Hello,

We clear suspect packages for provincial police forces, and we build and repair our field equipment in our own workshop. We need a small radio-controlled bomb disposal robot: four driven wheels, tracked flippers front and rear, and a five-axis arm with a gripper, cameras and a lamp. We would build 20 a year.

Two people lift it out of a pickup, so the target is 42 kg ready to run. It has to pass through 600 mm gaps between parked cars and shelves. It should drive at 3 km/h, hold 20° ramps, get over 150 mm kerbs, and be able to raise its own front end with a load in the gripper.

The arm must reach at least 1 m from its shoulder joint and hold 2 kg there. The jaws must take objects up to 80 mm across. Operators will drive it into door frames, and a knock must not break a joint. A stop button on the robot must cut the drives, and the arm must then stay where it is.

A job lasts two hours at about 130 W on average. It works outdoors in sun, dust and rain, to IP54. The system is 24 V, to suit our chargers. We already stock 250 x 80 mm lug tyres for 4 inch split rims, and whip antennas with 50 ohm TNC plugs; please use both.

Parts, materials and outside work should stay under USD 25,000 a robot. We carry our own spares, so the fewer different drive parts, the better.

Regards,
Head of field equipment

# The design

## What the ground and the load ask for

My mass estimate comes to about 48 kg, so I size the drives for 50 kg with the load, or 490 N.

- **Ramp:** 490 N × sin 20° plus 5% rolling drag is 191 N. On a 125 mm wheel radius that is 24 N m, or 12 N m a side.
- **Turning on the spot:** each side's tyres grip with 0.8 × 245 N. About 0.72 of that pushes and the rest scrubs sideways, so a side needs 18 N m for a short time.
- **Stretched arm:** budget masses of 4, 4 and 2.5 kg at 0.2, 0.65 and 0.95 m, plus 2 kg at 1.17 m, give 80 N m at the shoulder.
- **Raising the front:** with that arm forward, the weight lies about 330 mm ahead of the rear axle. The flipper tips then carry 490 × 0.33 / 0.70 = 230 N. On skidding belts at a friction of 0.8, that takes 230 × 0.286 × 1.28 = 84 N m.

## Three choices that set the mass and the price

| Choice | Option | At the brief's limits | Result |
|---|---|---|---|
| Wheels | A motor at each wheel | Uphill the rear pair does most of the work, so no motor gets much smaller; two more add 2.3 kg | Rejected |
| | One motor a side, chains to both axles | Two motors of 1.15 kg | Chosen |
| Flippers | A drive for each | Moves each alone, but needs two more motors, worm sets and clutches | Rejected |
| | One drive a pair, through a cross shaft | 84 N m from one 60 W motor | Chosen |
| Arm joints and flippers | Strain-wave gears | At roughly USD 1,300 each, six take a third of the budget; they also run backwards, so each needs a brake | Rejected |
| | Planetary gearmotor, worm and slip clutch | The worm is about 41% efficient, but the drive is cheap and nearly self-locking | Chosen |

The worm drive comes in two sizes. The small one serves both flipper pairs, turret, elbow and wrist pitch; only the shoulder needs the large one. That serves both the price and the spares shelf.

## Fitting everything inside 600 mm

The stocked tyres on a 460 mm track make the robot 540 mm wide. From the middle outward, each side holds:

- the side frame, which is also the chain case, to 100 mm
- flipper gears at 109 to 118.5 mm
- the 50 mm belt from 128 mm
- the tyre from 190 mm.

This leaves 126 mm between the chain covers, where the 122 mm wheel motors lie across the hull, one behind the other.

The belt's root pulley is keyed to the wheel axle, so the belts need no motors. The price is speed: a 152.8 mm pitch diameter against a 250 mm tyre gives 0.61 of the tyre's speed, and the belts scrub when both touch the ground.

With the whole robot on one wheel, the axle bends by 490 N × 83 mm = 41 N m. At the outer bearing, where it is 20 mm with an 11 mm bore, that is 57 MPa. The outer 6004 bearing takes 1.4 kN, against a static rating of about 5 kN.

## Torque, joint by joint

| Axis | Needed, N m | Motor and gearing | Rated / peak, N m |
|---|---|---|---|
| Wheels, a side | 12; 18 turning | 150 W, 66:1 | 13 / 25 |
| Flipper pair | 84 | 1.85 × 50 × 0.41 × 48/20 | 90 / 115 |
| Turret, on a 15° side slope | 17 | 1.1 × 50 × 0.41 | 20 / 32 |
| Shoulder | 80 | 4.2 × 50 × 0.41 | 85 / 115 |
| Elbow | 30 | 1.9 × 50 × 0.41 | 35 / 50 |
| Wrist pitch | 8 | 0.7 × 40 × 0.41 | 10 / 16 |
| Wrist roll, load 100 mm off axis | 2 | 2.5 × 2, less losses | 4 / 6 |

## Taking a knock without breaking

Each bronze worm wheel is gripped between two 15° steel cones by disc springs. At the shoulder, 2 × 0.09 × 7.8 kN × 26 mm / sin 15° lets it slip at about 141 N m, above the 115 N m peak. The structure must bear that slip. Two 8 mm dowels, 56 mm apart in the right leg, take 2.5 kN each, or 50 MPa in shear; the shafts, keys and gears of all six clutched drives must still be worked out for it. A crossed roller ring carries the turret's tilting load in one bearing.

## Jaws that stay parallel

A motor inside the hollow roll spindle turns an M8 screw. Its nut swings slotted cranks, and rockers keep the fingers parallel from closed to 99 mm. The screw pushes with about 0.8 kN. Half of that on an 8 mm arm against a 55 mm link gives about 60 N a jaw, so 2 kg needs a friction of only 20 / 120 = 0.17 on the rubber pads.

## Processes for twenty a year

Twenty a year pays for no moulds, so the shapes suit plate, bar, sheet and printing.

| Pieces | Material | Process | What it asks of the shape |
|---|---|---|---|
| Side frames, legs, arm halves, forearm, worm blocks | 6061-T6 | Milled from plate | Open pockets with cutter radii |
| Axles; cross, shoulder and elbow shafts | 42CrMo4 | Turned | Round about one axis, with keyseats open to the cutter |
| Turret and wrist shafts, roll spindle | 7075-T6 | Turned | Steps that locate bearings |
| Sleeves, pinions, sprockets, clutch cones | C45 | Turned; teeth hobbed or milled; cones ground | Room for the cutters to run out |
| Pans, chain covers, hatches | 5052-H32 | Laser cut; pans bent | One thickness in each piece |
| Deck covers | ASA | Vacuum formed on one tool | Sloping walls |
| Gear cases, pod, the arm's and head's caps | ASA | Printed | A flat face to stand on |
| Pulleys, runners, chain shoes | Acetal | Milled or turned | Access from two sides |
| Fingers; cranks and rockers | 304 | Milled; laser cut | Flat profiles |

Gearmotors, worm sets, bearings, chains, belts, encoders, cameras and radios are bought. The antennas stand on TNC sockets on the legs.

## Power and cables through moving joints

A 25.2 V, 12 Ah pack feeds the drives through two contactors in series, and the stop button opens both. Five equal two-channel boards on one bus run the eight smaller motors, so one spare board fits everywhere.

The arm's harness loops in the open at the turret. It then runs along the elbow's axis through an 11 mm bore, where 160 mm of it twists by 123° each way. A slip ring feeds the gripper.

## Building and servicing

1. Each side is built up with its axles, chains, wheel motor and flipper drive.
2. The sides are joined by the bulkhead and tray, wired, and closed with pans and covers.
3. Gear cases, flippers and wheels follow.
4. The upper arm is built between its legs; then come elbow, forearm and head, with the harness threaded as each goes on.

The front cover lifts off the electronics. The battery comes out on its belly hatch.

## Check against the brief

| Target | Verdict |
|---|---|
| 42 kg | **Missed:** about 48 kg estimated; steel gearing weighs heavily, the twelve clutch springs only 0.4 kg. 6 kg, and what the roll clutch adds, must come out before release, and the strength of every part made lighter must be worked out again |
| 600 mm gaps | Met: 540 mm |
| 3 km/h | Met: 76 rpm gives 3.6 km/h |
| 20° ramp | Standing: to be tested, on the motors' brakes. Climbing: to be tested; 12 of 13 N m a side, before losses in chains, seals and belts |
| 150 mm kerb | To be tested; flippers swung right down lift the front wheels 177 mm while the rear ones stay on the ground |
| Raise the loaded front | To be tested: 84 of 90 N m |
| 1 m reach | Met: 1,187 mm; 1,164 mm with the jaws wide open |
| 2 kg at full reach | To be tested: 80 of 85 N m, on budget masses |
| 80 mm objects | Met: 99 mm |
| Survive knocks | **Missed** at wrist roll, which has no clutch; elsewhere to be tested, as the clutches depend on cone friction, and the strength of their shafts, keys and gears at slip must still be worked out. Roll must get one that slips above the motor's peak and below what its gearhead and gears bear, still to be worked out; if 6 N m leaves no room between, the peak must come down, as the load needs only 2. The clutch costs length and weight in the head and one more spare, and the arm's torques must be worked out again with it |
| Stop cuts the drives, arm stays | Drives: met. Shoulder and elbow have brakes; turret and wrist pitch rely on their worms, and roll on gearhead friction: to be tested, and any that creeps must get a brake |
| Two hours at 130 W | To be tested: a new pack gives 302 Wh / 130 W = 2.3 h, but cold and age can use up the margin: at 80% of its capacity it gives 1.9 h. Its 4 Ah cells must become 5 Ah ones, which still give 2.3 h at that age |
| IP54 | To be tested; the gripper's links and screw lie open, and the screw must get a seal where it enters the spindle, in front of its motor. Sun: the heat in the closed hull must still be worked out, and the PETG arm ridge and elbow lid must become ASA, which weathers better |
| 24 V, stocked tyres and antennas | Tyres and antennas: met. Chargers: to be checked; they must suit seven lithium cells in series, 29.4 V when full |
| USD 25,000 | Not costed; shared worm drives, repeated boards and the absence of moulds serve it. All parts and outside work must be priced before release, with the operator's console, which isn't drawn yet |
| 20 a year, few spares | Volume: met, as no process needs a larger batch. Spares: partly met; one worm size serves five drives, but there are eight kinds of gearmotor and four of clutch spring |

Other trade-offs remain. Changing the battery takes a hexagon key and a robot raised on its flippers. Their motors have no brakes, so each robot must come with two stands, 250 mm high and each strong enough for the whole robot. They carry both side frames 165 mm ahead of the hull's middle and 165 mm behind it, between the screw heads, on rubber tops cut to the belly's 17° slope. Straight flippers raise the belly there to about 305 mm. The stands are pushed under by long handles, and the robot, its arm facing forward, is lowered on to them and its stop button pressed before anyone reaches under; they take up room in the pickup. Only one of the arm's cameras can send at a time. On slopes above about 15°, the 20° ramp included, a stretched and loaded arm must be folded before the turret turns. The computer must work out the turret's load from its tilt sensor and the arm's encoders, taking 2 kg to be in the gripper, and hold the turret while that load is above 17 N m. How far the arm may reach sideways before the lightened robot tips has still to be worked out, and the computer must then hold that limit too.

The model below has neither the lighter parts nor the roll clutch yet, nor the larger cells, the screw's seal, the ASA ridge and lid, the stands or the operator's console. No robot may be released without them, the computer's hold on the turret and the limit on sideways reach.

design.py (build123d, millimetres) builds the pieces and their assembly, and ends with product, the parts list, where each made piece names the folder of its shop programs. Part 1 of 5:

FILE: design.py
"""Wheeled bomb disposal robot with four tracked flippers and a five-axis arm. It faces -y; its left is +x."""
import math
from collections import defaultdict, namedtuple
from contextlib import contextmanager
from copy import deepcopy
from functools import cache

from build123d import *


def polar(r, degrees, about=(0, 0)):
    return (about[0] + r * math.cos(math.radians(degrees)), about[1] + r * math.sin(math.radians(degrees)))


def ring_of(circle_d, count, start=0, about=(0, 0)):
    return [polar(circle_d / 2, start + 360 * k / count, about) for k in range(count)]


def corners(x, y):
    return [(x, y), (-x, y), (-x, -y), (x, -y)]


# ---- axes
WHEELBASE, TRACK, TYRE_D, TYRE_W = 480, 460, 250, 80
AXLE_Y, AXLE_Z = WHEELBASE / 2, TYRE_D / 2
FLIPPER_DROOP = {"front": 7, "rear": 14}
TURRET_Y, SHOULDER_Y, SHOULDER_Z = 135, 240, 385
ARM_L, ARM_RISE = 500, 13.5
FORE_L, FORE_UP, HEAD_X = 380, 92, 90  # from the elbow to the wrist
ROLL_AHEAD, ROLL_DOWN, FINGERTIP = 125, 82, 182

# ---- threads, sheet, keys to DIN 6885, circlips to DIN 471, bearings (bore, outside, width)
PITCH = {3: 0.5, 4: 0.7, 5: 0.8, 6: 1, 8: 1.25}
TAP_DRILL = {3: 2.5, 4: 3.3, 5: 4.2, 6: 5, 8: 6.8}
CLEAR = {3: 3.4, 4: 4.5, 5: 5.5, 6: 6.6, 8: 8.4}
COUNTERBORE = {3: 6, 4: 8.2, 5: 9.5}
SLIP, TIGHT, BOND, BUSH_TIGHT = 0.03, 0.02, 0.03, 0.08  # hubs slide on shafts whose size the bearings set; pressed and bonded seats; polymer bushes
# Journals and keyseats are drawn to their nominal sizes; where a ring or key is pressed on they are made to k5 and P9
THIN, MEDIUM, THICK, FELT_T = 1.52, 1.9, 3.04, 3
KEY_W, KEY_SINK, KEY_TOP, KEY_PLAY, KEY_SHORT, KEY_LONG, KEY_HUB = 6, 3.5, 2.8, 0.04, 19, 25, 32  # lengths of the seats; the short key has one end cut square
MOTOR_KEYS, MOTOR_KEY_PLAY = {2: (1.2, 1), 4: (2.5, 1.8)}, 0.15  # width: depths in the shaft and in the hub; the gearheads' keys slide in blind
CLIP_T, CLIP_GROOVE, CLIP_SEAT = 1.2, 1.3, {20: 19, 25: 23.9}
SHAFT_D, SHAFT_BORE, PANEL_THREAD, PANEL_HOLE, STANDOFF_HOLE, GROMMET_HOLE, WINDOW_W = 20, 11, 16, 16.5, 4.2, 13, 8  # bores and windows pass the bus harness's XT30 and GH plugs, one after the other
BEARINGS = {686: (6, 13, 5), 6004: (20, 42, 12), 6801: (12, 21, 5), 6804: (20, 32, 7), 6805: (25, 37, 7), 6806: (30, 42, 7), 7001: (12, 28, 8), 7900: (10, 22, 6)}

# ---- hull; outlines are (y, z, corner radius)
BELLY_Z, FRAME_TOP, FRAME_IN, FRAME_OUT, FRAME_RIM, FRAME_WALL = 128, 236, 66, 100, 5, 6
FRAME_T, RIM_SCREW_X = FRAME_OUT - FRAME_IN, 84
FRAME = [(-290, 218), (-290, 71, 50), (-105, BELLY_Z, 4), (105, BELLY_Z, 4), (290, 71, 37), (258, 218), (240, FRAME_TOP), (-245, FRAME_TOP)]
CHAIN_COVER_SCREWS = [(s * y, z) for s in (1, -1) for y, z in ((262, 166), (166, 198), (85, 135), (30, 135), (75, 229), (180, 229), (208, 229))]
CHAIN_COVER_DOWELS = [(-135, 229), (135, 229)]  # they set the centres of the flipper's worm drive
PAN_SCREWS = {"nose": [(0, 55), (1, 110), (1, 180)], "tail": [(3, 14), (3, 95), (4, 135)]}  # edge of the frame and distance along it
PAN_TOP, OPENING, HATCH = 220, (60, 89), (96, 101)  # half sizes of the battery hatch
HATCH_SCREWS, BATTERY, BATTERY_SCREWS, GASKET_T = corners(RIM_SCREW_X, CHAIN_COVER_SCREWS[2][0]), (114, 174, 48), corners(45, 76), 2  # two layers of ten 21700 cells, and one across the end
INSERT, INSERT_SINK, HATCH_SCREW, HATCH_SPACER = (5, 8, 8), 3.5, (5, 16, 9.5), (8.4, 12)  # inner thread, outer thread and length; thread, length and neck
COVER_EDGE, COVER_T, COVER_R, DECK_Z = 220.5, 2.5, 8, 291
COVER_SIDE = [(-294, 190), (263, 190), (261, 225), (211, DECK_Z - COVER_T), (-165, DECK_Z - COVER_T), (-292, 228)]  # inside faces
COVER_ACROSS = [(-103.3, 190), (103.3, 190), (100.6, 246), (83, DECK_Z - COVER_T), (-83, DECK_Z - COVER_T), (-100.6, 246)]
SEAM_Y, HATCH_FOAM, HATCH_GAP = 55, 3, 2  # the front cover lifts off the electronics ahead of this seam
COVER_SCREWS, COVER_SEAT_X, FOAM_T, DECK_HOLE, VENT_AT = [(-135, 229), (75, 229), (180, 229)], 103.3, 2, 58, (-66, 190)
CAP_D, CAP_THREAD, CAP_RUN, CAP_SEAL_T, DECK_NUT = 78, 40, 86, 2, 50.8
NOSE_CAMERA_Z, MICROPHONE_AT, MICROPHONE_D = 201, (36, 188), 8
TAIL_FITTINGS = {"Stop button": (0, 95), "Main switch": (42, 80), "Charge socket": (42, 112)}  # x, distance up the tail
TRAY, TRAY_SCREWS, TRAY_WAYS = (-92, 92, -162, 60), [(s * RIM_SCREW_X, y) for s in (1, -1) for y in (-108, 48)], [(0, 0), (0, -108)]
UNITS = {"Wheel controller": (-48, 10, 70, 60, 22), "Computer": (-48, -70, 70, 56, 24), "Radio": (-48, -138, 70, 36, 16),
         "Video transmitter": (48, -138, 70, 36, 14), "Contactor": (58, 42, 44, 30, 38), "Fuse holder": (48, -8, 50, 24, 18), "Bus terminal": (-50, 50, 44, 18, 18)}  # x, y, sizes
TRAY_MOTOR_WAYS, TRAY_WAY_D, TRAY_GAP, CONTACTOR_PITCH = [(-54, -31), (54, 17)], 22, TRAY[3] + 3.5, 45
POWER_PLUGS = {"battery": (24.5, 33), "charge": (15, 33), "contactor 1": (3, 34.5), "contactor 2": (-11.5, 34.5), "switch": (-24, 33), "stop": (-32, 24), "rail": (-31, 12), "computer": (-28.5, -14), "video": (0, -34)}
DRIVER_PLUGS = {"bus A": (-22, 14), "bus B": (22, 14), "camera": (-7, 17.5), "switched": (6, 17.5), "motor A": (-27, -15), "motor B": (27, -15), "encoder A": (-6, -17.5), "encoder B": (6, -17.5)}
POWER_BOARD, POWER_HOLES, POWER_AT = (76, 78), corners(33.5, 34.5), (46, -63)
DRIVER_BOARD, DRIVER_HOLES, DRIVER_AT, BOARD_T, STANDOFF_L = (68, 44), [(29.5, 0), (-29.5, 0)], (124, 168), 1.6, 8

# ---- wheel drive: ISO 606 05B chain
CHAIN_PITCH, ROLLER_D, SPROCKET_TEETH, TOOTH_W, SPROCKET_L, SPROCKET_D = 8, 5, 19, 2.8, 17, 52
CHAIN_LINKS, CHAIN_INSIDE, CHAIN_W, CHAIN_H, CHAIN_SLACK = {"Short chain": 74, "Long chain": 90}, 3, 8.6, 7.1, 0.6
CHAIN_R = CHAIN_PITCH / 2 / math.sin(math.pi / SPROCKET_TEETH)
CHAIN_SPAN = {name: (links - SPROCKET_TEETH) / 2 * CHAIN_PITCH - CHAIN_SLACK for name, links in CHAIN_LINKS.items()}
MOTOR_Y = (CHAIN_SPAN["Short chain"] ** 2 - CHAIN_SPAN["Long chain"] ** 2) / (2 * WHEELBASE)
MOTOR_Z = AXLE_Z + math.sqrt(CHAIN_SPAN["Long chain"] ** 2 - (AXLE_Y - MOTOR_Y) ** 2)
TENSION_RUN, TENSION_X, SHOE_RISE = 35, {"Short chain": -76.5, "Long chain": 87}, {"Short chain": 13.5, "Long chain": 7}  # 22 more of rise take up 1.1% of wear
SHOE, SHOE_H, SHOE_R, SHOE_BOSS, SPROCKET_BOSS = (-20.7, 10.2, 24), 11, 40, (-7, 24), 37  # a shoe's two ends, from its screw, and its length
Motor = namedtuple("Motor", "d pilot circle screw count shaft shaft_l key")  # the key's width, its length and its middle from the face
WHEEL_MOTOR, ROLL_MOTOR, GRIP_MOTOR = Motor(52, 26, 40, 5, 4, 12, 27, (4, 16, 17.5)), Motor(22, 8, 16, 3, 2, 6, 27, (2, 14, 12.5)), Motor(22, 0, 16, 3, 2, 8, 46, None)
MOUNT_W, MOUNT_H, MOUNT_T, MOUNT_SPIGOT, MOUNT_SCREWS, CLINCH_HOLE = 74, 63, 4, 60, corners(32, 20), 5.4  # the spigot's hole in the chain cover passes the sprocket
MOTOR_WINDOW, AXLE_WINDOWS = [(-MOTOR_Y, MOTOR_Z, 28), (-MOTOR_Y, MOTOR_Z - 26, 26)], [(s * 247, 118) for s in (1, -1)]  # for the other motor's tail; for the chains' connecting links

# ---- axles, by distance from the middle plane
SPROCKET_X, RING_L, HUB_L, HUB_D, HUB_FLANGE, HUB_SCREWS = 73, 8, 33.5, 32, (64, 6), ring_of(52, 4, 45)
INNER_BEARING_X = SPROCKET_X + SPROCKET_L + RING_L
HUB_X = TRACK / 2 - MEDIUM - 2 * HUB_L
OUTER_BEARING_X = HUB_X - RING_L - BEARINGS[6004][2]
AXLE_KEYS = [(SPROCKET_X + 0.5 + KEY_SHORT / 2, KEY_SHORT), (HUB_X + HUB_L / 2, KEY_LONG), (HUB_X + 1.5 * HUB_L, KEY_LONG)]
HOUSING_D, HOUSING_SPIGOT, HOUSING_FLANGE, HOUSING_SCREWS = 50, 46, (66, 8), ring_of(57, 6)
RIM = [(10.25, 0), (51, 0, 6), (51, 27, 4), (60, 31)]  # 4 inch rim: radius, depth, corner
LUGS, LUG = 12, [(-22, -1), (-12, -4), (15, 26), (18, 42), (6, 42), (3, 28)]

# ---- flippers: T10 belt, spur gears of module 2
BELT_TEETH, BELT_W, BELT_X, BELT_T, CLEATS, CLEAT_H = 91, 50, 128, 2.5, 30, 6.5
ROOT_TEETH, TIP_TEETH, ROOT_D, TIP_D, FLIPPER_L = 48, 18, 151, 55.5, 286
GROOVE_FLANK, GROOVE_DEPTH, GROOVE_R, PULLEY_RIM, RUNNER, RUNNER_WALL, RUNNER_WEB = 20, 4.4, 2.9, 9, (84, 251), 4, 2.5
PULLEY_WEB, PULLEY_BOSS, PULLEY_BLEND, PULLEY_HOLES = 6, 78, 3, ring_of(104, 8)
PLATE_T, PLATE_GAP, TIP_INSET = 4, 0.5, 2
INNER_PLATE_X, OUTER_PLATE_X = BELT_X - PLATE_GAP - PLATE_T, BELT_X + BELT_W + PLATE_GAP
PULLEYS = [(0, 0, ROOT_D / 2), (FLIPPER_L, 0, TIP_D / 2)]
FLIPPER_SPACERS, SPACER_D = [(92, 49), (92, -49), (243, 0)], 9.5
SLEEVE_D, SLEEVE_NECK, BUSH_D, SLEEVE_SCREWS = 60, 80, 55, ring_of(70, 6, 30)
SLEEVE_HOLES = ring_of(72, 6, 11) + ring_of(72, 6, -11)  # they lighten the gear
GEAR_MODULE, SLEEVE_TEETH, PINION_TEETH, GEAR_X, GEAR_W, PINION_L, CROSS_LEAN = 2, 48, 20, 109, 9.5, 16.5, 17
GEAR_CENTRES, PINION_KEY = GEAR_MODULE * (SLEEVE_TEETH + PINION_TEETH) / 2, FRAME_OUT + PINION_L - 0.3 - KEY_SHORT / 2
CASE, CASE_OUT, CASE_SCREWS, CASE_SEAT = [(0, 0, 58), (GEAR_CENTRES, 0, 30)], 121.5, [(52, 29), (52, -29)], 114.5
FLIPPER_RING, FLIPPER_READER, READER_SCREWS, READER_WAY = (70, 86, 2.5), Rot(0, 0, 30) * Pos(39, 0) * Rot(0, 0, 90), [(8, 0), (-8, 0)], (21, 0)  # one sleeve of each pair is read directly, so its angle is absolute

# ---- worm drives with greased double-cone slip clutches
WormSet = namedtuple("WormSet", "name module d1 thread bearing far near square half plate motor mount mounts width bore hub cone flange_t land shim tab nut nut_t nose ring")
SMALL = WormSet("Small", 1.25, 16, 13, 7900, 21, 24, 36, 19, 5, Motor(32, 18, 26, 3, 4, 6, 20, (2, 14, 12.5)), 4, [(-20, 13.5), (10, 13.5), (-25.5, -12)], 12, 20, 30, 42, 4, 1, 42, (38, 49, 5), 45, 7, 26.5, 10)
LARGE = WormSet("Large", 1.75, 21, 19, 7001, 30, 34, 46, 23, 6, Motor(42, 23, 35, 4, 4, 8, 25, (2, 18, 15.5)), 5, [(-32, 17), (16, 17), (-36, -17)], 16, 25, 35, 54, 5, 1.5, 45, (44, 57, 6), 52, 8, 31.6, 9)
WHEEL_TEETH, WRIST_TEETH, BACKLASH, CONE_ANGLE, CONE_GAP, FLIPPER_MOTOR_RISE = 50, 40, 0.1, 15, 1, 20
SHIM_T, TAB_T, TAB_SLOT, HUB_LOBES = 1, 1.25, 2.9, 3  # shims to DIN 988, tab washers and their slots to DIN 5406, nuts to DIN 981
# Two discs lie in series, pressed to three quarters of their travel, where their force hardly changes. On greased cones, at a friction of 0.09, each clutch slips at 1.2 times its drive's peak.
Spring = namedtuple("Spring", "d bore t free fitted")
SPRINGS = {"Small": Spring(63, 31, 1.8, 4.15, 2.35),  # elbow and flippers: 4.3 kN, 60 N m; still their rated torque with 0.28 worn off each cone
           "Large": Spring(80, 36, 2.4, 5.5, 3.2),  # shoulder: 7.8 kN, 142 N m; 0.37 of wear
           "Turret": Spring(56, 30.5, 1.5, 3.45, 2),  # 2.7 kN, 39 N m; 0.26 of wear
           "Wrist": Spring(52, 30.5, 1.2, 2.75, 1.6)}  # 1.4 kN, 19 N m; 0.21 of wear

# ---- turret: crossed roller ring 35 x 95 x 15
BULKHEAD_T, BULKHEAD_SCREWS = 8, [(s * RIM_SCREW_X, y - TURRET_Y) for s in (1, -1) for y in (75, 180)]
BULKHEAD_DOWELS, SLEW_ROLLERS, SLEW_RELIEF = [(s * 72, y - TURRET_Y) for s in (1, -1) for y in (84, 171)], 66, 76
SLEW, SLEW_Z, SLEW_INNER, SLEW_OUTER = (35, 95, 15), 242, ring_of(45, 8, 22.5), ring_of(83, 8, 22.5)
TABLE_D, TABLE_Z, TABLE_T, TURRET_NECK = 150, 293, 7, 54
TABLE_TOP, HARNESS_D, HARNESS_Y, COAX_D, COAX_AT = TABLE_Z + TABLE_T, 6, -1.7, 2.5, [(-1.5, 3), (1.5, 3)]
TURRET_POSTS, POST, TURRET_PIN, TURRET_PIN_Z = [polar(57, 270 + s * 112) for s in (1, -1)], (14, 28), (10, 50), 264  # they stop it 8 degrees past its range
LEG_X, LEG_T, LEG_TOP, LEG_SCREWS = 50, 10, 440, [(y, TABLE_TOP + 8.5) for y in (136, 150, 164)]
LEG_LUG, LEG_DOWEL, LEG_DOWELS = (-22, 51, 17), (8, 20), [(y, TABLE_TOP + 8.5) for y in (122, 178)]  # the dowels carry the shoulder's torque, 2.5 kN each when its clutch slips
LEG = [(106, TABLE_TOP + 2, 2), (184, TABLE_TOP + 2, 2), (SHOULDER_Y, SHOULDER_Z, 40), (SHOULDER_Y + 14, LEG_TOP - 4, 4), (SHOULDER_Y - 14, LEG_TOP - 4, 4)]
SHOULDER_HUB_D, SHOULDER_HUB_SCREWS, SHOULDER_END, SHOULDER_KEY, SHOULDER_CAP = 38, ring_of(62, 6), 88, 70, (88, 100)
ANTENNA_X, ANTENNA_TOP, ANTENNA_SCREWS = 82, 725, [(0, 9), (0, -9)]

# ---- upper arm: s along it, t up; circles of its outline are (s, t, radius)
ARM_TOP, ARM_HALF, ELBOW_HALF, ARM_WALL, ARM_EDGE = 54, 40, 22, 3, 3
ARM_ROOM = [(-44, 44, 10), (0, 0, ARM_TOP), (60, 46, 100), (300, -215, -200), (435, -30, -22), (ARM_L, 0, 46), (460, -46, 100)]
ARM_OUTLINE = [(-50, 50, 4), *ARM_ROOM[1:]]  # its top is flat under the whole of the pod's gasket
ARM_SCREWS, ARM_DOWELS = [(-46.5, 28), (55, -46.5), (215, 46.5), (215, -19.5), (400, 46.5), (395, -2.5), (538.5, 0)], [(115, -38), (310, 46.5)]
ARM_TERRACES, ARM_OPENING, ARM_SEAT, ARM_BOARD, ARM_INLET = (440, 350, 250, 175, 85), (-33, 145), 12, (300, 15.5), (30, -ARM_TOP, 14)
SHOULDER_WHEEL_X, SHOULDER_MOTOR_DIP, ELBOW_FLANGE_X, ELBOW_FLANGE_SCREWS = 7, 12, 14, ring_of(40, 6, 30)
DOWEL_HOLE, EAR_T = {-1: 3.98, 1: 4.02}, 4.5  # pressed in the left half and sliding in the right
EAR = [(-42, ARM_TOP - 2), (54, ARM_TOP - 2), (54, ARM_TOP), (44, ARM_TOP, 7), (38, 74, 7), (-25, 87.5, 7), (-32, ARM_TOP, 7), (-42, ARM_TOP)]  # holds the worm block, under the pod
EAR_BACK = {side: LARGE.half - side * SHOULDER_WHEEL_X + EAR_T for side in (1, -1)}
ARM_HATCH_SCREWS, ELBOW_CLOCK = [(-45, 16), (-45, -16), (58, 16), (58, -16)], 15
POD, POD_TOP, POD_CAMERA_T, POD_SEAT, POD_FOOT, POD_SCREWS = (-54, 176, 40, 33), 121, 101, 26.5, 5, [(-40, 9), (156, -19)]
RIDGE_END, RIDGE_SEAT, RIDGE_SCREWS = 460, 6.5, [(190, 10), (430, -8)]

# ---- forearm, from the elbow's axis
CASE_RIGHT, CASE_LEFT, CASE_HALF, CASE_FRONT, CASE_BORE, CASE_FLOOR, ELBOW_WHEEL_X = 23.5, 120, 38, 61, 68, 45, 98
END_CAP, END_CAP_TIGHT = (16, 4), 0.2  # closes the hole through which an anvil backs the inner ring of the elbow worm's lower bearing
FORE_HARNESS_D, WRIST_WINDOW = 5, (-4, 6)  # the harness leaves the wrist's shaft through this window, and turns with it there
WRIST_STOP_X, WRIST_STOP_T, WRIST_STOPS, WRIST_PIN = 116.5, 6, (230, 310), (5, 10)  # a pinned sector stops it 3 degrees past its range
ELBOW_COVER_SCREWS = [(31, 29), (31, -31), (-31, -31), (-54, -8)]
HOUSING_FOOT_SCREWS, ELBOW_WAY, ELBOW_SENSOR_WAY, SENSOR_WAY_D = [(68, -30), (66, 26), (100, 24)], (146, -12), (111, 17), 12  # the read head's PH plug passes its way
ELBOW_CAP_H, ELBOW_CAP_SEAT, ELBOW_CAP_SCREWS = 34, 5, [(14, 24), (-25, -6)]
FORE_RIGHT, FORE_LEFT, FORE_REAR, FORE_R, FORE_WALL, FORE_COVER_T = 126, 167, -116, 33, 2.5, 3
FORE_TOP, LID_T, LID_TOP = FORE_UP + FORE_R, 2.5, 137
POT = [(80, 0, 42), (FORE_RIGHT + 1, FORE_REAR + 1, 1), (FORE_LEFT + FORE_COVER_T - 1, FORE_REAR + 1, 1), (131, -28, 40)]
LID_SCREWS = [(44, 0), (165, -52), (97, -74)]
FORE_SIDE = [(FORE_REAR, CASE_HALF), (FORE_REAR, FORE_TOP), (-FORE_L - FORE_R, FORE_TOP, FORE_R), (-FORE_L - FORE_R, CASE_HALF, 9.5)]
TENON_X, TENON_T, TENON_L, TENON_Z, TENON_PLUG = 141, 6, 36, (49, 114), 5  # the elbow housing's tenon lies in a channel of the forearm
TENON_SCREWS, FORE_WAY = [(FORE_REAR - run, z) for run in (12, 30) for z in (57, 106)], (157, 82)
FORE_SCREWS, FORE_BOARD, FORE_POST = [(-155, 44), (-155, 119), (-250, 44), (-250, 119), (-354, 119)], (-200, 82), 5.2
FORE_DOWELS, NUT_RECESS, WRIST_BOSS = [(-342, 119), (-238, 44)], (48, 5), (55, 8.5)  # the dowels line up the wrist's two bearings
WRIST_WAY, WRIST_CAP_H, WRIST_CAP_SEAT, WRIST_CAP_SCREWS = 45, 28, 6.7, [(58, 10), (58, -10)]

# ---- head, from the wrist's axis
TUBE_D, TUBE_WALL, TUBE_BACK, TUBE_FRONT, BEZEL_L, STUB_D, STUB_END, STUB_SCREW_X = 63.5, 1.6, 112, 108, 22, 42, 90, 45
CORD_D, CORD_GROOVE, CAP_GROOVE, CAP_SCREW_Z, LAMP_GROOVE, KEY_WAY_D = 2, 2.7, (57.9, 8.6), 4, (32.9, 32), 12  # O-ring grooves: root and middle
TUBE_BORE, BLOCK_HALF, BLOCK_FLAT, COLLAR_D, COLLAR_X = TUBE_D - 2 * TUBE_WALL, 18, 21, 50, FORE_RIGHT - HEAD_X - 2
BOX_W, BOX_H, BOX_WALL, BOX_R, BOX_TOP, BOX_BACK = 63.5, 76.2, 2, 4, 33, 23
BOX_SCREWS, BOX_WAY, CAMERA_SCREWS, BLOCK_WAY = [(0, 11), (0, -11)], (6, 45), [(7, 17.5), (-7, 17.5)], (12, -21)
BOX_DOWELS, BOX_WAY_D, BLOCK_NOTCH = [(16, -14), (-16, 70)], 16, (6.5, -12.5, 6.5)  # finished leads pass both ways with their plugs on
TUBE_SEAT, TUBE_SEAT_L, BLOCK_PLAY, MOUTH_WALL, MOUTH_R = 61, 14, 1.2, 1.7, 2.9  # the extrusions' bores scatter by 0.7: their ends are machined, and the block has play
SADDLE_W, SADDLE_T = 40, 7
LAMP_W, LAMP_H, LAMP_DIP, LAMP_LOCK_X, LAMP_BORE, LAMP_NECK = 54, 58, 10, 64, 46, 33.8

# ---- roll spindle and gripper, forward from the gripper housing's face
ROLL_WALL, ROLL_TEETH, ROLL_PINION_TEETH, ROLL_GEAR, BRIDGE_BACK = 26, 40, 20, (-36, -28), -48  # module 1
ROLL_RING_Z, ROLL_READER, ROLL_SLOT, SLIP_RING = -36.5, Rot(0, 0, -90), (32, 6, 41), (12.5, 20, 9)  # slot: length, width and height; slip ring: diameter, length and stub
ROLL_CENTRES, BRIDGE_POSTS, ROLL_SIDE_SCREWS = (ROLL_TEETH + ROLL_PINION_TEETH) / 2, [(21, 20), (-21, 20)], [(20, -10), (-18, -10)]
PALM_D, PALM_L, SPINDLE_NOSE, GRIP_MOTOR_FACE, PALM_SCREW_F, PALM_SCREW_R = 44, 62, 12, 3, 6.5, 21.3
CRANK_AT, ROCKER_AT, NUT_PIN_X, LINK_L, LINK_SWING, LINK_T, TONGUE, PIN_D = (15, 40), (6, 55), 7, 55, 32.5, 2.66, 12, 3
LINK_SLOT, SLIT_END, NUT_SIZE, PIN_PRESS, FINGER_PAD = 2.8, 29, (22, 10), PIN_D - TIGHT, (50, 7, 1.5)
NUT_TRAVEL = round((CRANK_AT[0] - NUT_PIN_X) * math.tan(math.radians(LINK_SWING)), 2) - 0.02


# ================================================================ sketch and hole helpers
def level(z):
    return Plane.XY.offset(z)


def seen(frame, points):
    """Points of a frame's own plane, as x and y of the piece."""
    return [tuple((frame * Pos(*p)).position)[:2] for p in points]


def on_edge(points, k, run):
    """The place at a distance along edge k of a side outline: its z points outward, its x across the robot."""
    a, b = (Vector(0, *points[i][:2]) for i in (k, k + 1))
    along = (b - a).normalized()
    return Plane(a + along * run, (1, 0, 0), (0, along.Z, -along.Y)).location


def joined(arcs):
    """A face from single points and (start, middle, end) arcs, with straight lines between them."""
    edges = []
    for this, following in zip(arcs, arcs[1:] + arcs[:1]):
        if len(this) == 3:
            edges.append(Edge.make_three_point_arc(*this))
        if (Vector(this[-1]) - Vector(following[0])).length > 1e-6:
            edges.append(Edge.make_line(this[-1], following[0]))
    face = Face(Wire(edges))
    return face if face.normal_at().Z > 0 else -face


def outline(points, plane=Plane.XY):
    """A polygon through (x, y) or (x, y, corner radius)."""
    arcs = []
    for k, p in enumerate(points):
        here = Vector(p[:2])
        if len(p) == 2 or not p[2]:
            arcs.append([here])
            continue
        a, b = ((Vector(q[:2]) - here).normalized() for q in (points[k - 1], points[(k + 1) % len(points)]))
        half = math.acos(a.dot(b)) / 2
        run = p[2] / math.tan(half)
        arcs.append([here + a * run, here + (a + b).normalized() * (p[2] / math.sin(half) - p[2]), here + b * run])
    return plane * joined(arcs)


def wrap(circles, plane=Plane.XY, grow=0):
    """The outline of a taut band round circles (x, y, r), taken anticlockwise; a negative radius is a hollow."""
    normals = [math.degrees(math.atan2(b[1] - a[1], b[0] - a[0]) - math.acos((a[2] - b[2]) / math.dist(a[:2], b[:2]))) for a, b in zip(circles, circles[1:] + circles[:1])]
    sweeps = [(normals[k] - normals[k - 1]) % math.copysign(360, c[2]) for k, c in enumerate(circles)]
    return plane * joined([[polar(c[2] + grow, normals[k - 1] + sweeps[k] * f, c) for f in (0, 0.5, 1)] for k, c in enumerate(circles)])


def pad(x0, x1, y0, y1, r=0, plane=Plane.XY):
    return outline([(x0, y0, r), (x1, y0, r), (x1, y1, r), (x0, y1, r)], plane)


def disc(d, at=(0, 0), plane=Plane.XY):
    return plane * Pos(*at) * Face(Wire.make_circle(d / 2))


def discs(d, points, plane=Plane.XY):
    return [disc(d, p, plane) for p in points]


def inset(points, by, least=0):
    """An anticlockwise polygon moved inward, its corner radii following."""
    moved = []
    for k, p in enumerate(points):
        here = Vector(p[:2])
        a, b = (here - Vector(points[k - 1][:2])).normalized(), (Vector(points[(k + 1) % len(points)][:2]) - here).normalized()
        q = here + Vector(-a.Y - b.Y, a.X + b.X) * (by / (1 + a.dot(b)))
        moved.append((q.X, q.Y, max(p[2] - by * math.copysign(1, a.cross(b).Z) if len(p) > 2 and p[2] else 0, least)))
    return moved


def section(points):
    """Half the section of a round piece, from (diameter, z) or (diameter, z, chamfer)."""
    flat, out = [Vector(p[0] / 2, p[1]) for p in points], []
    for k, p in enumerate(points):
        near = (flat[k - 1], flat[(k + 1) % len(flat)])
        out += [flat[k] + (q - flat[k]).normalized() * p[2] for q in near] if len(p) > 2 else [flat[k]]
    return outline([(v.X, v.Y) for v in out], Plane.XZ)


def sleeve(bore, d, z0, z1, edge=0):
    return section([(a, z, edge) if edge and a else (a, z) for a, z in ((bore, z0), (d, z0), (d, z1), (bore, z1))])


def eased(shape, r, z=0):
    """A pocket's outline at height z, with the cutter's radius in each sharp corner."""
    faces = []
    for face in shape.faces():
        sharp = []
        for v in face.vertices():
            here = Vector(v)
            ways = [e.tangent_at(end) * (1 - 2 * end) for e in face.edges() for end in (0, 1) if (e.position_at(end) - here).length < 1e-4]
            if ways[0].dot(ways[1]) > -0.995 and face.is_inside(here + (ways[0] + ways[1]).normalized() * 0.05):
                sharp.append(v)
        faces.append(Pos(0, 0, z) * (face.fillet_2d(r, sharp) if sharp else face))
    return faces


def gear(module, teeth, z=0):
    """Involute teeth of 20 degrees, the first on +x."""
    pitch = module * teeth / 2
    base, root, tip = pitch * math.cos(math.radians(20)), pitch - 1.25 * module, pitch + module
    involute = lambda r: math.tan(math.acos(base / r)) - math.acos(base / r)
    half = lambda r: math.degrees((math.pi * module / 2 - BACKLASH) / (2 * pitch) + involute(pitch) - involute(max(r, base)))
    radii, arcs = (max(base, root), (max(base, root) + tip) / 2, tip), []
    for k in range(teeth):
        middle = 360 * k / teeth
        arcs += [[polar(root, middle - half(root))], [polar(r, middle - half(r)) for r in radii], [polar(r, middle + half(r)) for r in radii[::-1]], [polar(root, middle + half(root))]]
    return level(z) * joined(arcs)


def sink(plane, points, steps, under=False):
    """Cuts round holes of the (diameter, depth) profile into the face that the plane lies on, or up from under it."""
    way = 1 if under else -1
    tool = Solid.revolve(section([(0, way * steps[0][1]), *((d, way * depth) for d, depth in steps), (0, way * steps[-1][1])]), 360, Axis.Z)
    add([plane * Pos(*p) * deepcopy(tool) for p in points], mode=Mode.SUBTRACT)


def drilled(plane, points, d, depth, lead=0, under=False):
    sink(plane, points, [(d + 2 * lead, 0), (d, lead), (d, depth)] if lead else [(d, 0), (d, depth)], under)


def tapped(plane, points, m, depth, blind=True, under=False):
    sink(plane, points, [(m, 0), (m, depth)] + [(TAP_DRILL[m], depth), (TAP_DRILL[m], depth + 3 * PITCH[m])] * blind, under)


def countersunk(plane, points, m, depth, under=False):
    sink(plane, points, [(2.24 * m, 0), (CLEAR[m], (2.24 * m - CLEAR[m]) / 2), (CLEAR[m], depth)], under)


def recessed(plane, points, m, seat, depth):
    """For a countersunk head whose top lies at the depth of the seat."""
    head = 2.24 * m
    sink(plane, points, [(head + 0.3, 0), (head + 0.3, seat - 0.15), (CLEAR[m], seat + (head - CLEAR[m]) / 2), (CLEAR[m], depth)])


def counterbored(plane, points, m, seat, depth, under=False):
    sink(plane, points, [(COUNTERBORE[m], 0), (COUNTERBORE[m], seat), (CLEAR[m], seat), (CLEAR[m], depth)], under)


def keyway(bore, z0, z1, width=KEY_W + KEY_PLAY, top=KEY_TOP):
    extrude(pad(0, bore / 2 + top, -width / 2, width / 2, 0, level(z0)), z1 - z0, mode=Mode.SUBTRACT)


def motor_keyway(m, z0, z1):
    keyway(m.shaft, z0, z1, m.key[0] + MOTOR_KEY_PLAY, MOTOR_KEYS[m.key[0]][1])


def dowel_holes(pair, depth):
    """A round hole, and a slot that only clocks the piece; both rise from z = 0."""
    lie = math.degrees(math.atan2(pair[1][1] - pair[0][1], pair[1][0] - pair[0][0]))
    drilled(level(depth), pair[:1], DOWEL_HOLE[1], depth)
    extrude(wrap([(*polar(s, lie, pair[1]), DOWEL_HOLE[1] / 2) for s in (-1, 1)]), depth, mode=Mode.SUBTRACT)


def key_outline(d, z, length, width=KEY_W, depth=KEY_SINK):
    return wrap([(0, z + s * (length - width) / 2, width / 2) for s in (-1, 1)], Plane.YZ.offset(d / 2 - depth))


def keyseat(d, z, length):
    extrude(key_outline(d, z, length), KEY_SINK, mode=Mode.SUBTRACT)


def cord_groove(plane, root, z):
    extrude(plane.offset(z) * (disc(root + 4 * CORD_D) - disc(root)), CORD_GROOVE / 2, both=True, mode=Mode.SUBTRACT)


def groove(d, z, way=1):
    """Section points, in rising z, of the circlip groove that begins at z."""
    low, high = sorted((z, z + way * CLIP_GROOVE))
    return [(d, low), (CLIP_SEAT[d], low), (CLIP_SEAT[d], high), (d, high)]


# ================================================================ frames of the mechanism
SIDE, FLIP, ABOUT = Plane.YZ.location, Rot(180, 0, 0), Rot(0, 0, 180)  # SIDE: (y, z, x)
CROSS_AT = polar(GEAR_CENTRES, 90 - CROSS_LEAN, (-AXLE_Y, AXLE_Z))
CASE_FRAMES = [Pos(s * AXLE_Y, AXLE_Z) * Rot(0, 0, 90 + s * CROSS_LEAN) for s in (-1, 1)]
SENSOR_WAY = seen(CASE_FRAMES[1] * FLIPPER_READER, [READER_WAY])[0]
FLIPPER_WORM = Pos(*CROSS_AT, FRAME_IN - THICK - SMALL.half) * Rot(0, 0, FLIPPER_MOTOR_RISE) * FLIP
TURRET = Pos(0, TURRET_Y, 0)
TURRET_WORM = Pos(0, 0, FRAME_TOP - SMALL.half) * Rot(0, 0, 90) * FLIP
ARM = Plane((0, SHOULDER_Y, SHOULDER_Z), (0, *polar(1, 180 - ARM_RISE)), (-1, 0, 0)).location
SHOULDER_WORM = Pos(0, 0, -SHOULDER_WHEEL_X) * Rot(0, 0, -SHOULDER_MOTOR_DIP)
INLET = Pos(*ARM_INLET) * Rot(90, 0, 0)
ELBOW_PIN = Pos(ARM_L, 0, -ELBOW_FLANGE_X) * Rot(0, 0, ELBOW_CLOCK) * FLIP
ELBOW = Pos((ARM * Pos(ARM_L, 0, 0)).position)
ELBOW_WORM = Pos(0, 0, ELBOW_WHEEL_X) * Rot(0, 0, 90) * FLIP
WRIST_AT, WRIST_WALL = (-FORE_L, FORE_UP), FORE_RIGHT + 3
WRIST_WORM = Pos(*WRIST_AT, WRIST_WALL + SMALL.half)
HEAD = ELBOW * Pos(HEAD_X, *WRIST_AT) * Plane.XZ.location  # x left, y up, z forward
GRIP = HEAD * Pos(0, -ROLL_DOWN, ROLL_AHEAD)
DECK_CAP = on_edge(COVER_SIDE, 4, CAP_RUN)
TAIL = {name: on_edge(FRAME, 4, run) * Pos(x, 0, THIN) for name, (x, run) in TAIL_FITTINGS.items()}
NOSE = Plane.XZ.offset(THIN - FRAME[0][0]).location
TENSIONERS = {name: Rot(0, 0, 180 * (x < 0)) * on_edge(FRAME, 3, TENSION_RUN) * Pos(x, 0, 0) * FLIP for name, x in TENSION_X.items()}  # on the left frame's belly, z inward
WRIST_STOP_SCREWS = [Pos(*WRIST_AT, WRIST_STOP_X) * Rot(0, 0, a) * Pos(STUB_D / 2 - 0.6, 0, 0) * Rot(0, 90, 0) for a in WRIST_STOPS]
PALM_SCREWS = [Rot(0, 0, 45 + 90 * k) * Pos(PALM_SCREW_R, 0, PALM_SCREW_F) * Rot(0, 90, 0) for k in range(4)]


def pressed_seat(size):
    return BEARINGS[size][1] - (TIGHT if BEARINGS[size][1] > 18 else TIGHT / 2)


def worm_seat(g):
    return BEARINGS[g.bearing][1] + BOND


def centres(g, teeth=WHEEL_TEETH):
    return (g.d1 + g.module * teeth) / 2


def block_end(g):
    return g.near + BEARINGS[g.bearing][2]


def plate_screws(g):
    return corners(*[g.square / 2 - g.motor.screw - 0.5] * 2)


def block_screws(g, teeth=WHEEL_TEETH, side=1):
    return [(x, side * (centres(g, teeth) + y)) for x, y in g.mounts]


def reader_screws(g, side=1):
    return [(x, -side * (g.bore / 2 + 11.5)) for x, _ in READER_SCREWS]


def hub_span(g):
    """Both ends of the clutch hub, from the middle of its wheel."""
    return -g.width / 2 - CONE_GAP - g.flange_t, g.nose


def plate_back(g):
    """The back of the pressure plate, where the hub's thread begins."""
    return g.width / 2 + CONE_GAP + g.land


def cone(g, z):
    """The section point of a clutch cone at a distance from the middle of its wheel."""
    return g.cone + 2 * (abs(z) - g.width / 2) * math.tan(math.radians(CONE_ANGLE)), z


def hub_flutes(g):
    """They drive the pressure plate; beyond it, one is squared out for the tab washer."""
    return ring_of(g.hub + 1, HUB_LOBES, 180 / HUB_LOBES)


def tab_slot(g):
    """The centres of its two ends along the hub, and its width."""
    return (plate_back(g) + 3, g.nose), g.tab[2] + 1


def hub_key(g):
    """It reaches 4 into the encoder's ring."""
    return hub_span(g)[0] - 4 + KEY_HUB / 2


def elbow_port():
    """The case is greased through it."""
    return ELBOW_WHEEL_X - hub_span(SMALL)[1] + SMALL.nut_t, 0


def terrace_depth(s):
    return round(ARM_HALF + (ELBOW_HALF - ARM_HALF) * s / ARM_L - 2.2, 1)


# ================================================================ hull
@cache
def side_frame():
    """The hull's side, pocketed from within as the chain case."""
    lugs, motors = CHAIN_COVER_SCREWS + CHAIN_COVER_DOWELS, [(s * MOTOR_Y, MOTOR_Z) for s in (1, -1)]
    axles, crosses = [(s * AXLE_Y, AXLE_Z) for s in (1, -1)], [(s * CROSS_AT[0], CROSS_AT[1]) for s in (1, -1)]
    room, thin = outline(inset(FRAME, FRAME_RIM, 7)) - discs(14, lugs), [(185, 0), (185, 165), (114, FRAME_TOP)]
    floor, outside, boss = FRAME_T - FRAME_WALL, level(FRAME_T), SPROCKET_X + SPROCKET_L + 0.5 - FRAME_IN
    with BuildPart() as frame:
        extrude(outline(FRAME), FRAME_T)
        extrude(eased(room, 7), floor, dir=(0, 0, 1), mode=Mode.SUBTRACT)
        extrude(discs(HOUSING_FLANGE[0] + 2, axles), floor, mode=Mode.SUBTRACT)
        extrude(eased(room & outline(thin + [(-y, z) for y, z in thin[::-1]]), 7), FRAME_T - 2.5, dir=(0, 0, 1), mode=Mode.SUBTRACT)
        extrude(discs(SPROCKET_BOSS, motors, level(boss)), FRAME_T - boss)
        drilled(level(boss), motors, pressed_seat(6804), BEARINGS[6804][2], 0.5, under=True)
        drilled(level(boss), motors, 28, BEARINGS[6804][2] + 0.5, under=True)
        extrude(discs(40, crosses, level(floor)), -3)
        drilled(outside, crosses, pressed_seat(6804), BEARINGS[6804][2], 0.5)
        drilled(outside, crosses, 28, FRAME_T)
        drilled(outside, axles, HOUSING_SPIGOT, FRAME_WALL, 0.5)
        for case in CASE_FRAMES:
            countersunk(level(floor), seen(case, HOUSING_SCREWS), 4, FRAME_WALL, under=True)
            tapped(outside, seen(case, CASE_SCREWS), 5, FRAME_WALL, blind=False)
        tapped(Plane.XY, CHAIN_COVER_SCREWS, 4, 8, under=True)
        drilled(Plane.XY, CHAIN_COVER_DOWELS, DOWEL_HOLE[-1], 9, under=True)
        tapped(outside, COVER_SCREWS, 4, 8)
        rim = (SIDE * Pos(0, 0, FRAME_IN)).inverse()
        for edge in PAN_SCREWS["nose"] + PAN_SCREWS["tail"]:
            tapped(rim * on_edge(FRAME, *edge), [(RIM_SCREW_X, 0)], 4, FRAME_RIM + 1, blind=False)
        tapped(rim * Pos(0, 0, BELLY_Z), [p for p in HATCH_SCREWS if p[0] > 0], INSERT[1], 15, blind=False, under=True)
        tapped(rim * Pos(0, 0, FRAME_TOP), TRAY_SCREWS[:2], 4, FRAME_RIM, blind=False)
        tapped(rim * Pos(0, TURRET_Y, FRAME_TOP), BULKHEAD_SCREWS[:2], 5, 9)
        drilled(rim * Pos(0, TURRET_Y, FRAME_TOP), BULKHEAD_DOWELS[:2], DOWEL_HOLE[-1], 14)
    return frame.part


def drive_holes(frame):
    """For the tensioners' screws, the key of the motor sprocket's set screw, and the flippers' read head."""
    outside = frame * SIDE * Pos(0, 0, FRAME_OUT)
    for place in TENSIONERS.values():
        drilled(frame * place, [(0, 0)], CLEAR[8], FRAME_RIM, under=True)
    drilled(frame * Pos(0, 0, FRAME_TOP), [(SPROCKET_X + SPROCKET_L / 2, MOTOR_Y)], CLEAR[8], FRAME_RIM)
    tapped(outside, seen(CASE_FRAMES[1] * FLIPPER_READER, READER_SCREWS), 3, FRAME_WALL, blind=False)
    drilled(outside, [SENSOR_WAY], GROMMET_HOLE, FRAME_WALL)


def make_left_frame():
    with BuildPart() as frame:
        add(side_frame())
        drive_holes((SIDE * Pos(0, 0, FRAME_IN)).inverse())
    return frame.part


def make_right_frame():
    with BuildPart() as frame:
        mirror(side_frame(), Plane.XY)
        drive_holes((SIDE * Pos(0, 0, -FRAME_IN)).inverse() * ABOUT)
    return frame.part


def make_chain_cover():
    """Closes the chain case and carries a wheel motor's mount, a flipper drive and its board"""
    half, motor = inset(FRAME, 1, 3)[3:7], Pos(MOTOR_Y, MOTOR_Z)
    with BuildPart() as cover:
        extrude(outline(half + [(-y, z, r) for y, z, r in half[::-1]]), THICK)
        extrude([wrap(MOTOR_WINDOW), pad(-150, -90, 148, 212, 12), *discs(40, AXLE_WINDOWS)], THICK, mode=Mode.SUBTRACT)
        face = level(THICK)
        drilled(face, [CROSS_AT, (-CROSS_AT[0], CROSS_AT[1])], 30, THICK)
        drilled(face, [(MOTOR_Y, MOTOR_Z)], MOUNT_SPIGOT + 0.6, THICK)
        drilled(face, seen(motor, MOUNT_SCREWS), CLINCH_HOLE, THICK)
        drilled(face, CHAIN_COVER_SCREWS, CLEAR[4], THICK)
        dowel_holes(CHAIN_COVER_DOWELS, THICK)
        drilled(face, seen(Pos(*DRIVER_AT), DRIVER_HOLES), STANDOFF_HOLE, THICK)
        drilled(face, [SENSOR_WAY], GROMMET_HOLE, THICK)
        countersunk(face, seen(FLIPPER_WORM, block_screws(SMALL)), 4, THICK)
    return cover.part


def make_motor_mount():
    """It is screwed on from inside the hull, where the sprocket's journal has centred it. With the set screw slack and the far side's long chain unlinked,
    the motor slides back into the far cover's window and swings down through the battery's hatch; the sprocket follows through the spigot's hole"""
    face = level(MOUNT_T + THICK)
    with BuildPart() as mount:
        extrude(pad(-MOUNT_W / 2, MOUNT_W / 2, -MOUNT_H / 2, MOUNT_H / 2, 10), MOUNT_T)
        extrude(disc(MOUNT_SPIGOT), MOUNT_T + THICK)
        drilled(Plane.XY, [(0, 0)], WHEEL_MOTOR.d + 1, MOUNT_T, under=True)
        drilled(face, [(0, 0)], WHEEL_MOTOR.pilot + 0.2, THICK)
        drilled(face, ring_of(WHEEL_MOTOR.circle, 4), CLEAR[5], THICK)
        drilled(level(MOUNT_T), MOUNT_SCREWS, CLEAR[4], MOUNT_T)
    return mount.part


def pan_line():
    tips = [tuple(Vector(a[:2]) + (Vector(a[:2]) - Vector(b[:2])).normalized() * (PAN_TOP - a[1]))[:2] for a, b in ((FRAME[0], FRAME[1]), (FRAME[5], FRAME[4]))]
    return [tips[0], *FRAME[1:5], tips[1]]


def hatch_opening(z=0):
    return pad(-OPENING[0], OPENING[0], -OPENING[1], OPENING[1], 5, level(z))


def pan_blank(end):
    """Half of the sheet that wraps the side frames, from the top cover down to the middle of the belly."""
    inner = pan_line()
    ends = [tuple((on_edge(inner, k, run) * Pos(0, 0, THIN)).position)[1:] for k, run in ((0, 0), (4, math.dist(inner[4][:2], inner[5])))]
    with BuildPart() as pan:
        extrude(outline(inner + [ends[1], *inset(inner, -THIN)[4:0:-1], ends[0]], Plane.YZ.offset(-FRAME_OUT)), 2 * FRAME_OUT)
        extrude(pad(-150, 150, *((-0.25, 400) if end == "nose" else (-400, 0.25))), 300, mode=Mode.SUBTRACT)
        extrude(hatch_opening(BELLY_Z), -THIN, mode=Mode.SUBTRACT)
        drilled(level(BELLY_Z), HATCH_SCREWS, 6.5, THIN)
        for edge in PAN_SCREWS[end]:
            drilled(on_edge(FRAME, *edge), [(RIM_SCREW_X, 0), (-RIM_SCREW_X, 0)], 5.2, THIN, under=True)
        for place in TENSIONERS.values():
            for side in (place, ABOUT * place):
                drilled(side, [(0, 0)], 18, THIN)
    return pan.part


def make_nose_pan():
    with BuildPart() as pan:
        add(pan_blank("nose"))
        drilled(NOSE, [(0, NOSE_CAMERA_Z)], PANEL_HOLE, THIN)
        drilled(NOSE, [MICROPHONE_AT], MICROPHONE_D + 0.2, THIN)
    return pan.part


def make_tail_pan():
    with BuildPart() as pan:
        add(pan_blank("tail"))
        for place in TAIL.values():
            drilled(place, [(0, 0)], PANEL_HOLE, THIN)
    return pan.part


def make_hatch():
    with BuildPart() as hatch:
        extrude(pad(-HATCH[0], HATCH[0], -HATCH[1], HATCH[1], 20), MEDIUM)
        drilled(level(MEDIUM), HATCH_SCREWS, CLEAR[5], MEDIUM)
        drilled(level(MEDIUM), BATTERY_SCREWS, 4.8, MEDIUM)
    return hatch.part


def make_hatch_gasket():
    with BuildPart() as gasket:
        extrude(pad(-HATCH[0], HATCH[0], -HATCH[1], HATCH[1], 20), HATCH_FOAM)
        extrude(hatch_opening(), HATCH_FOAM, mode=Mode.SUBTRACT)
        drilled(level(HATCH_FOAM), HATCH_SCREWS, HATCH_SPACER[1] + 0.4, HATCH_FOAM)
    return gasket.part


def cover_body(wall, edge=COVER_EDGE):
    """The faceted deck, to its inside or with a wall to its outside."""
    with BuildPart() as deck:
        extrude(outline(inset(COVER_SIDE, COVER_R), Plane.YZ.offset(-120)), 240)
        extrude(outline(inset(COVER_ACROSS, COVER_R), Plane.XZ.offset(-320)), 640, mode=Mode.INTERSECT)
        offset(amount=COVER_R + wall)
        split(bisect_by=level(edge))
    return deck.part


def cover_skin(inside, outside, y0, y1, edge=COVER_EDGE):
    """A length of the deck's shape between two distances from its inner face."""
    with BuildPart() as skin:
        add(cover_body(outside, edge))
        add(cover_body(inside, edge), mode=Mode.SUBTRACT)
        extrude(pad(-120, 120, y0, y1), 2 * DECK_Z, mode=Mode.INTERSECT)
    return skin.part


def cover_holes(points):
    """Spot-faced, so that the sealing washers lie square on the leaning wall."""
    for s in (1, -1):
        sink(Plane.YZ.offset(s * (COVER_SEAT_X + 2)), points, [(9.5, 0), (9.5, 2), (5.5, 2), (5.5, 6)], under=s < 0)


def make_front_cover():
    with BuildPart() as cover:
        add(cover_skin(0, COVER_T, -320, SEAM_Y - 0.25))
        drilled(DECK_CAP, [(0, 0)], CAP_THREAD + 1, COVER_T, under=True)
        cover_holes(COVER_SCREWS[:1])
    return cover.part


def make_rear_cover():
    with BuildPart() as cover:
        add(cover_skin(0, COVER_T, SEAM_Y + 0.25, 320))
        drilled(level(DECK_Z), [(0, TURRET_Y)], DECK_HOLE, COVER_T)
        drilled(level(DECK_Z), [VENT_AT], PANEL_HOLE, COVER_T)
        cover_holes(COVER_SCREWS[1:])
    return cover.part


def make_cover_bow():
    """Stiffens the front cover's edge, stands on the frames and tucks under the rear cover"""
    with BuildPart() as bow:
        add(cover_skin(-4, -0.1, SEAM_Y - 12, SEAM_Y - 0.5, FRAME_TOP + 0.2))
        add(cover_skin(-4, -0.7 * FOAM_T, SEAM_Y - 0.5, SEAM_Y + 10, FRAME_TOP + 0.2))
    return bow.part


def make_seam_seal():
    return cover_skin(-0.7 * FOAM_T, 0.3 * FOAM_T, SEAM_Y + 1, SEAM_Y + 10, FRAME_TOP + 0.2)


def end_seal(end):
    """Stuck to the top of a pan, its tail cut away at the frames; the bulb is drawn squeezed by a third"""
    face, up = (on_edge(FRAME, 0, 0), 1) if end == "nose" else (on_edge(FRAME, 4, math.dist(FRAME[4][:2], FRAME[5])), -1)
    with BuildPart() as seal:
        extrude(pad(-104, 104, 0, up * 25, 0, face), -8)
        extrude(pad(-FRAME_IN, FRAME_IN, -up * 6, 0, 0, face), -2)
        add(cover_body(0, 200), mode=Mode.INTERSECT)
        extrude([outline(FRAME, Plane.YZ.offset(x)) for x in (FRAME_IN - THICK, THICK - FRAME_IN - 45)], 45, mode=Mode.SUBTRACT)
    return seal.part

def make_cover_seal():
    with BuildPart() as strip:
        extrude(outline([(-282, COVER_EDGE + 0.5), (253, COVER_EDGE + 0.5), (238, FRAME_TOP), (-256, FRAME_TOP), (-282, 226)]), FOAM_T)
        drilled(level(FOAM_T), COVER_SCREWS, 4.8, FOAM_T)
    return strip.part


def make_deck_cap():
    with BuildPart() as cap:
        revolve(section([(0, 0), (32, 0), (32, -15), (CAP_THREAD, -15, 1), (CAP_THREAD, -3), (37.5, -3), (37.5, 0), (CAP_D, 0), (CAP_D, 5, 1.5), (0, 5)]), Axis.Z)
    return cap.part


def make_deck_nut():
    with BuildPart() as nut:
        with BuildSketch():
            RegularPolygon(DECK_NUT / 2, 6, major_radius=False)
            Circle(CAP_THREAD / 2, mode=Mode.SUBTRACT)
        extrude(amount=7)
    return nut.part


def plain_ring(bore, d, length, edge=0):
    with BuildPart() as ring:
        revolve(sleeve(bore, d, 0, length, edge), Axis.Z)
    return ring.part


def make_deck_seal():
    return plain_ring(CAP_THREAD + 1, CAP_D + 3, CAP_SEAL_T)


def unit_screws(name):
    return [(0, s * (UNITS[name][3] / 2 - 5)) for s in (1, -1)]


def unit_places(name):
    x, y = UNITS[name][:2]
    return [Pos(x - k * CONTACTOR_PITCH, y) for k in range(2 if name == "Contactor" else 1)]


def make_tray():
    with BuildPart() as tray:
        extrude(pad(*TRAY, 8), MEDIUM)
        drilled(level(MEDIUM), TRAY_SCREWS, 4.8, MEDIUM)
        drilled(level(MEDIUM), TRAY_WAYS, TRAY_WAY_D, MEDIUM)
        drilled(level(MEDIUM), TRAY_MOTOR_WAYS, GROMMET_HOLE, MEDIUM)
        drilled(level(MEDIUM), seen(Pos(*POWER_AT), POWER_HOLES), STANDOFF_HOLE, MEDIUM)
        drilled(level(MEDIUM), [p for name in UNITS for place in unit_places(name) for p in seen(place, unit_screws(name))], CLEAR[3], MEDIUM)
    return tray.part


def bare_board(size, holes):
    with BuildPart() as board:
        extrude(pad(-size[0] / 2, size[0] / 2, -size[1] / 2, size[1] / 2), BOARD_T)
        drilled(level(BOARD_T), holes, 3.2, BOARD_T)
    return board.part


def make_power_board():
    return bare_board(POWER_BOARD, POWER_HOLES)


def make_driver_board():
    return bare_board(DRIVER_BOARD, DRIVER_HOLES)


# ================================================================ wheel drive
def sprocket_row(z):
    step, arcs = 360 / SPROCKET_TEETH, []
    for k in range(SPROCKET_TEETH):
        roller = polar(CHAIN_R, k * step)
        arcs += [[polar(ROLLER_D / 2 + 0.1, k * step + a, roller) for a in (242, 180, 118)], [polar(SPROCKET_D / 2, (k + 0.5) * step + a) for a in (-1.6, 0, 1.6)]]
    return level(z) * joined(arcs)


def make_axle_sprocket():
    with BuildPart() as sprocket:
        extrude(sprocket_row(0), TOOTH_W)
        extrude(disc(31), SPROCKET_L)
        drilled(level(SPROCKET_L), [(0, 0)], SHAFT_D + SLIP, SPROCKET_L, 0.5)
        keyway(SHAFT_D, 0, SPROCKET_L)
    return sprocket.part


def make_motor_sprocket():
    """Its journal runs in the frame, so that the chains don't pull on the gearhead's bearings."""
    end = SPROCKET_L + 0.5 + BEARINGS[6804][2]
    with BuildPart() as sprocket:
        extrude([sprocket_row(0), sprocket_row(SPROCKET_L - TOOTH_W)], TOOTH_W)
        revolve(section([(0, 0), (23.5, 0), (23.5, SPROCKET_L + 0.5), (SHAFT_D - SLIP, SPROCKET_L + 0.5), (SHAFT_D - SLIP, end, 1), (0, end)]), Axis.Z)
        drilled(level(end), [(0, 0)], WHEEL_MOTOR.shaft + 0.02, end)
        motor_keyway(WHEEL_MOTOR, 0, end)
        tapped(Plane.ZX.offset(12), [(SPROCKET_L / 2, 0)], 4, 7, blind=False)
    return sprocket.part


def chain_lie(name):
    """The chain's direction from the left motor to its axle, and the share of a link that its first roller lies on."""
    slant = math.degrees(math.atan2(AXLE_Z - MOTOR_Z, (AXLE_Y if name == "Long chain" else -AXLE_Y) - MOTOR_Y))
    return slant, -(slant + 90) * SPROCKET_TEETH / 360 % 1


def chain(name):
    span, links, half, step = CHAIN_SPAN[name], CHAIN_LINKS[name], SPROCKET_TEETH / 2, 360 / SPROCKET_TEETH
    rollers = []
    for k in range(links):
        back, u = divmod(k + chain_lie(name)[1], links / 2)
        x, y = polar(CHAIN_R, 90 + u * step) if u < half else ((u - half) * span / (links / 2 - half), -CHAIN_R)
        rollers.append((span - x, -y) if back else (x, y))
    own = (SIDE * Pos(MOTOR_Y, MOTOR_Z) * Rot(0, 0, chain_lie(name)[0])).inverse()
    shoe = seen(own * TENSIONERS[name], [(0, 0, SHOE_RISE[name] + SHOE_H - SHOE_R)])[0]
    wheels = [(0, 0, CHAIN_R), (span, 0, CHAIN_R)]
    wheels.insert(1 + (shoe[1] > 0), (*shoe, -SHOE_R - CHAIN_H / 2))
    pitch_line = wrap(wheels).outer_wire()
    rollers = [tuple(pitch_line.closest_points((*p, 0))[0]) for p in rollers]
    with BuildPart() as loop:
        for z in (-CHAIN_W / 2, CHAIN_INSIDE / 2):  # the link plates and pin ends of each side as one band
            extrude(wrap(wheels, level(z), CHAIN_H / 2) - wrap(wheels, level(z), -CHAIN_H / 2), (CHAIN_W - CHAIN_INSIDE) / 2, dir=(0, 0, 1))
        extrude(discs(ROLLER_D, rollers, level(-CHAIN_INSIDE / 2)), CHAIN_INSIDE)
    return loop.part


def make_chain_shoe():
    """Lifts a chain's lower run. It climbs on a captive screw that is turned from under the belly, and the case's walls keep it from turning."""
    left, right, length = SHOE
    with BuildPart() as shoe:
        extrude(disc(2 * SHOE_R, (0, SHOE_H - SHOE_R), Plane.YZ.offset(left)), right - left)
        extrude(pad(left, right, -length / 2, length / 2), SHOE_H + 1, mode=Mode.INTERSECT)
        extrude(pad(SHOE_BOSS[0], right, -length / 2, length / 2), SHOE_BOSS[1])
        drilled(Plane.XY, [(0, 0)], 16, 8.5, under=True)
        tapped(level(SHOE_BOSS[1]), [(0, 0)], 8, SHOE_BOSS[1], blind=False)
    return shoe.part


def make_axle():
    shoulder = TRACK / 2 + MEDIUM - 0.5 - SPROCKET_X
    with BuildPart() as axle:
        revolve(section([(0, 85), (SHAFT_BORE, 85), (SHAFT_BORE, -3), (25, -3, 0.5), (25, 0), (SHAFT_D, 0), (SHAFT_D, shoulder, 0.5), (13, shoulder), (13, shoulder + 3),
                         (16, shoulder + 3), (16, shoulder + 26, 1.5), (0, shoulder + 26)]), Axis.Z)
        for x, length in AXLE_KEYS:
            keyseat(SHAFT_D, x - SPROCKET_X, length)
    return axle.part


def make_axle_housing():
    (flange, t), seat, width, end = HOUSING_FLANGE, pressed_seat(6004), BEARINGS[6004][2], HUB_X - 1 - FRAME_OUT
    inner, outer, spigot, journal = INNER_BEARING_X + width - FRAME_OUT, OUTER_BEARING_X - FRAME_OUT, HOUSING_SPIGOT - SLIP, HOUSING_D - 0.22
    with BuildPart() as housing:
        revolve(section([(seat, -5, 0.5), (spigot, -5, 0.5), (spigot, 0), (flange, 0), (flange, t, 0.5), (journal, t), (journal, end, 1), (seat, end, 0.5),
                         (seat, outer), (38, outer), (38, inner), (seat, inner)]), Axis.Z)
        tapped(level(t), HOUSING_SCREWS, 4, t, blind=False)
    return housing.part


def make_axle_ring():
    return plain_ring(SHAFT_D + 0.1, 25, RING_L, 0.3)


def make_axle_spacer():
    return plain_ring(SHAFT_D + 0.1, 25, OUTER_BEARING_X - INNER_BEARING_X - BEARINGS[6004][2], 0.3)


def make_hub():
    """Carries a root pulley or, turned round, a wheel."""
    d, t = HUB_FLANGE
    with BuildPart() as hub:
        revolve(section([(SHAFT_D + SLIP, 0, 0.5), (d, 0, 0.5), (d, t, 0.5), (HUB_D - 0.16, t), (HUB_D - 0.16, HUB_L, 0.5), (SHAFT_D + SLIP, HUB_L, 0.5)]), Axis.Z)
        keyway(SHAFT_D, 0, HUB_L)
        tapped(level(t), HUB_SCREWS, 5, t, blind=False)
    return hub.part


def rim_inside():
    """The face of a rim half that lies on the spinning mandrel."""
    lip = (Vector(RIM[3]) - Vector(RIM[2][:2])).normalized()
    return [(RIM[0][0], MEDIUM), *inset(RIM, MEDIUM)[1:3], (RIM[3][0] - lip.Y * MEDIUM, RIM[3][1] + lip.X * MEDIUM)]


def make_rim_half():
    with BuildPart() as rim:
        revolve(outline(RIM + rim_inside()[::-1], Plane.XZ), Axis.Z)
        drilled(level(MEDIUM), HUB_SCREWS, CLEAR[5], MEDIUM)
    return rim.part
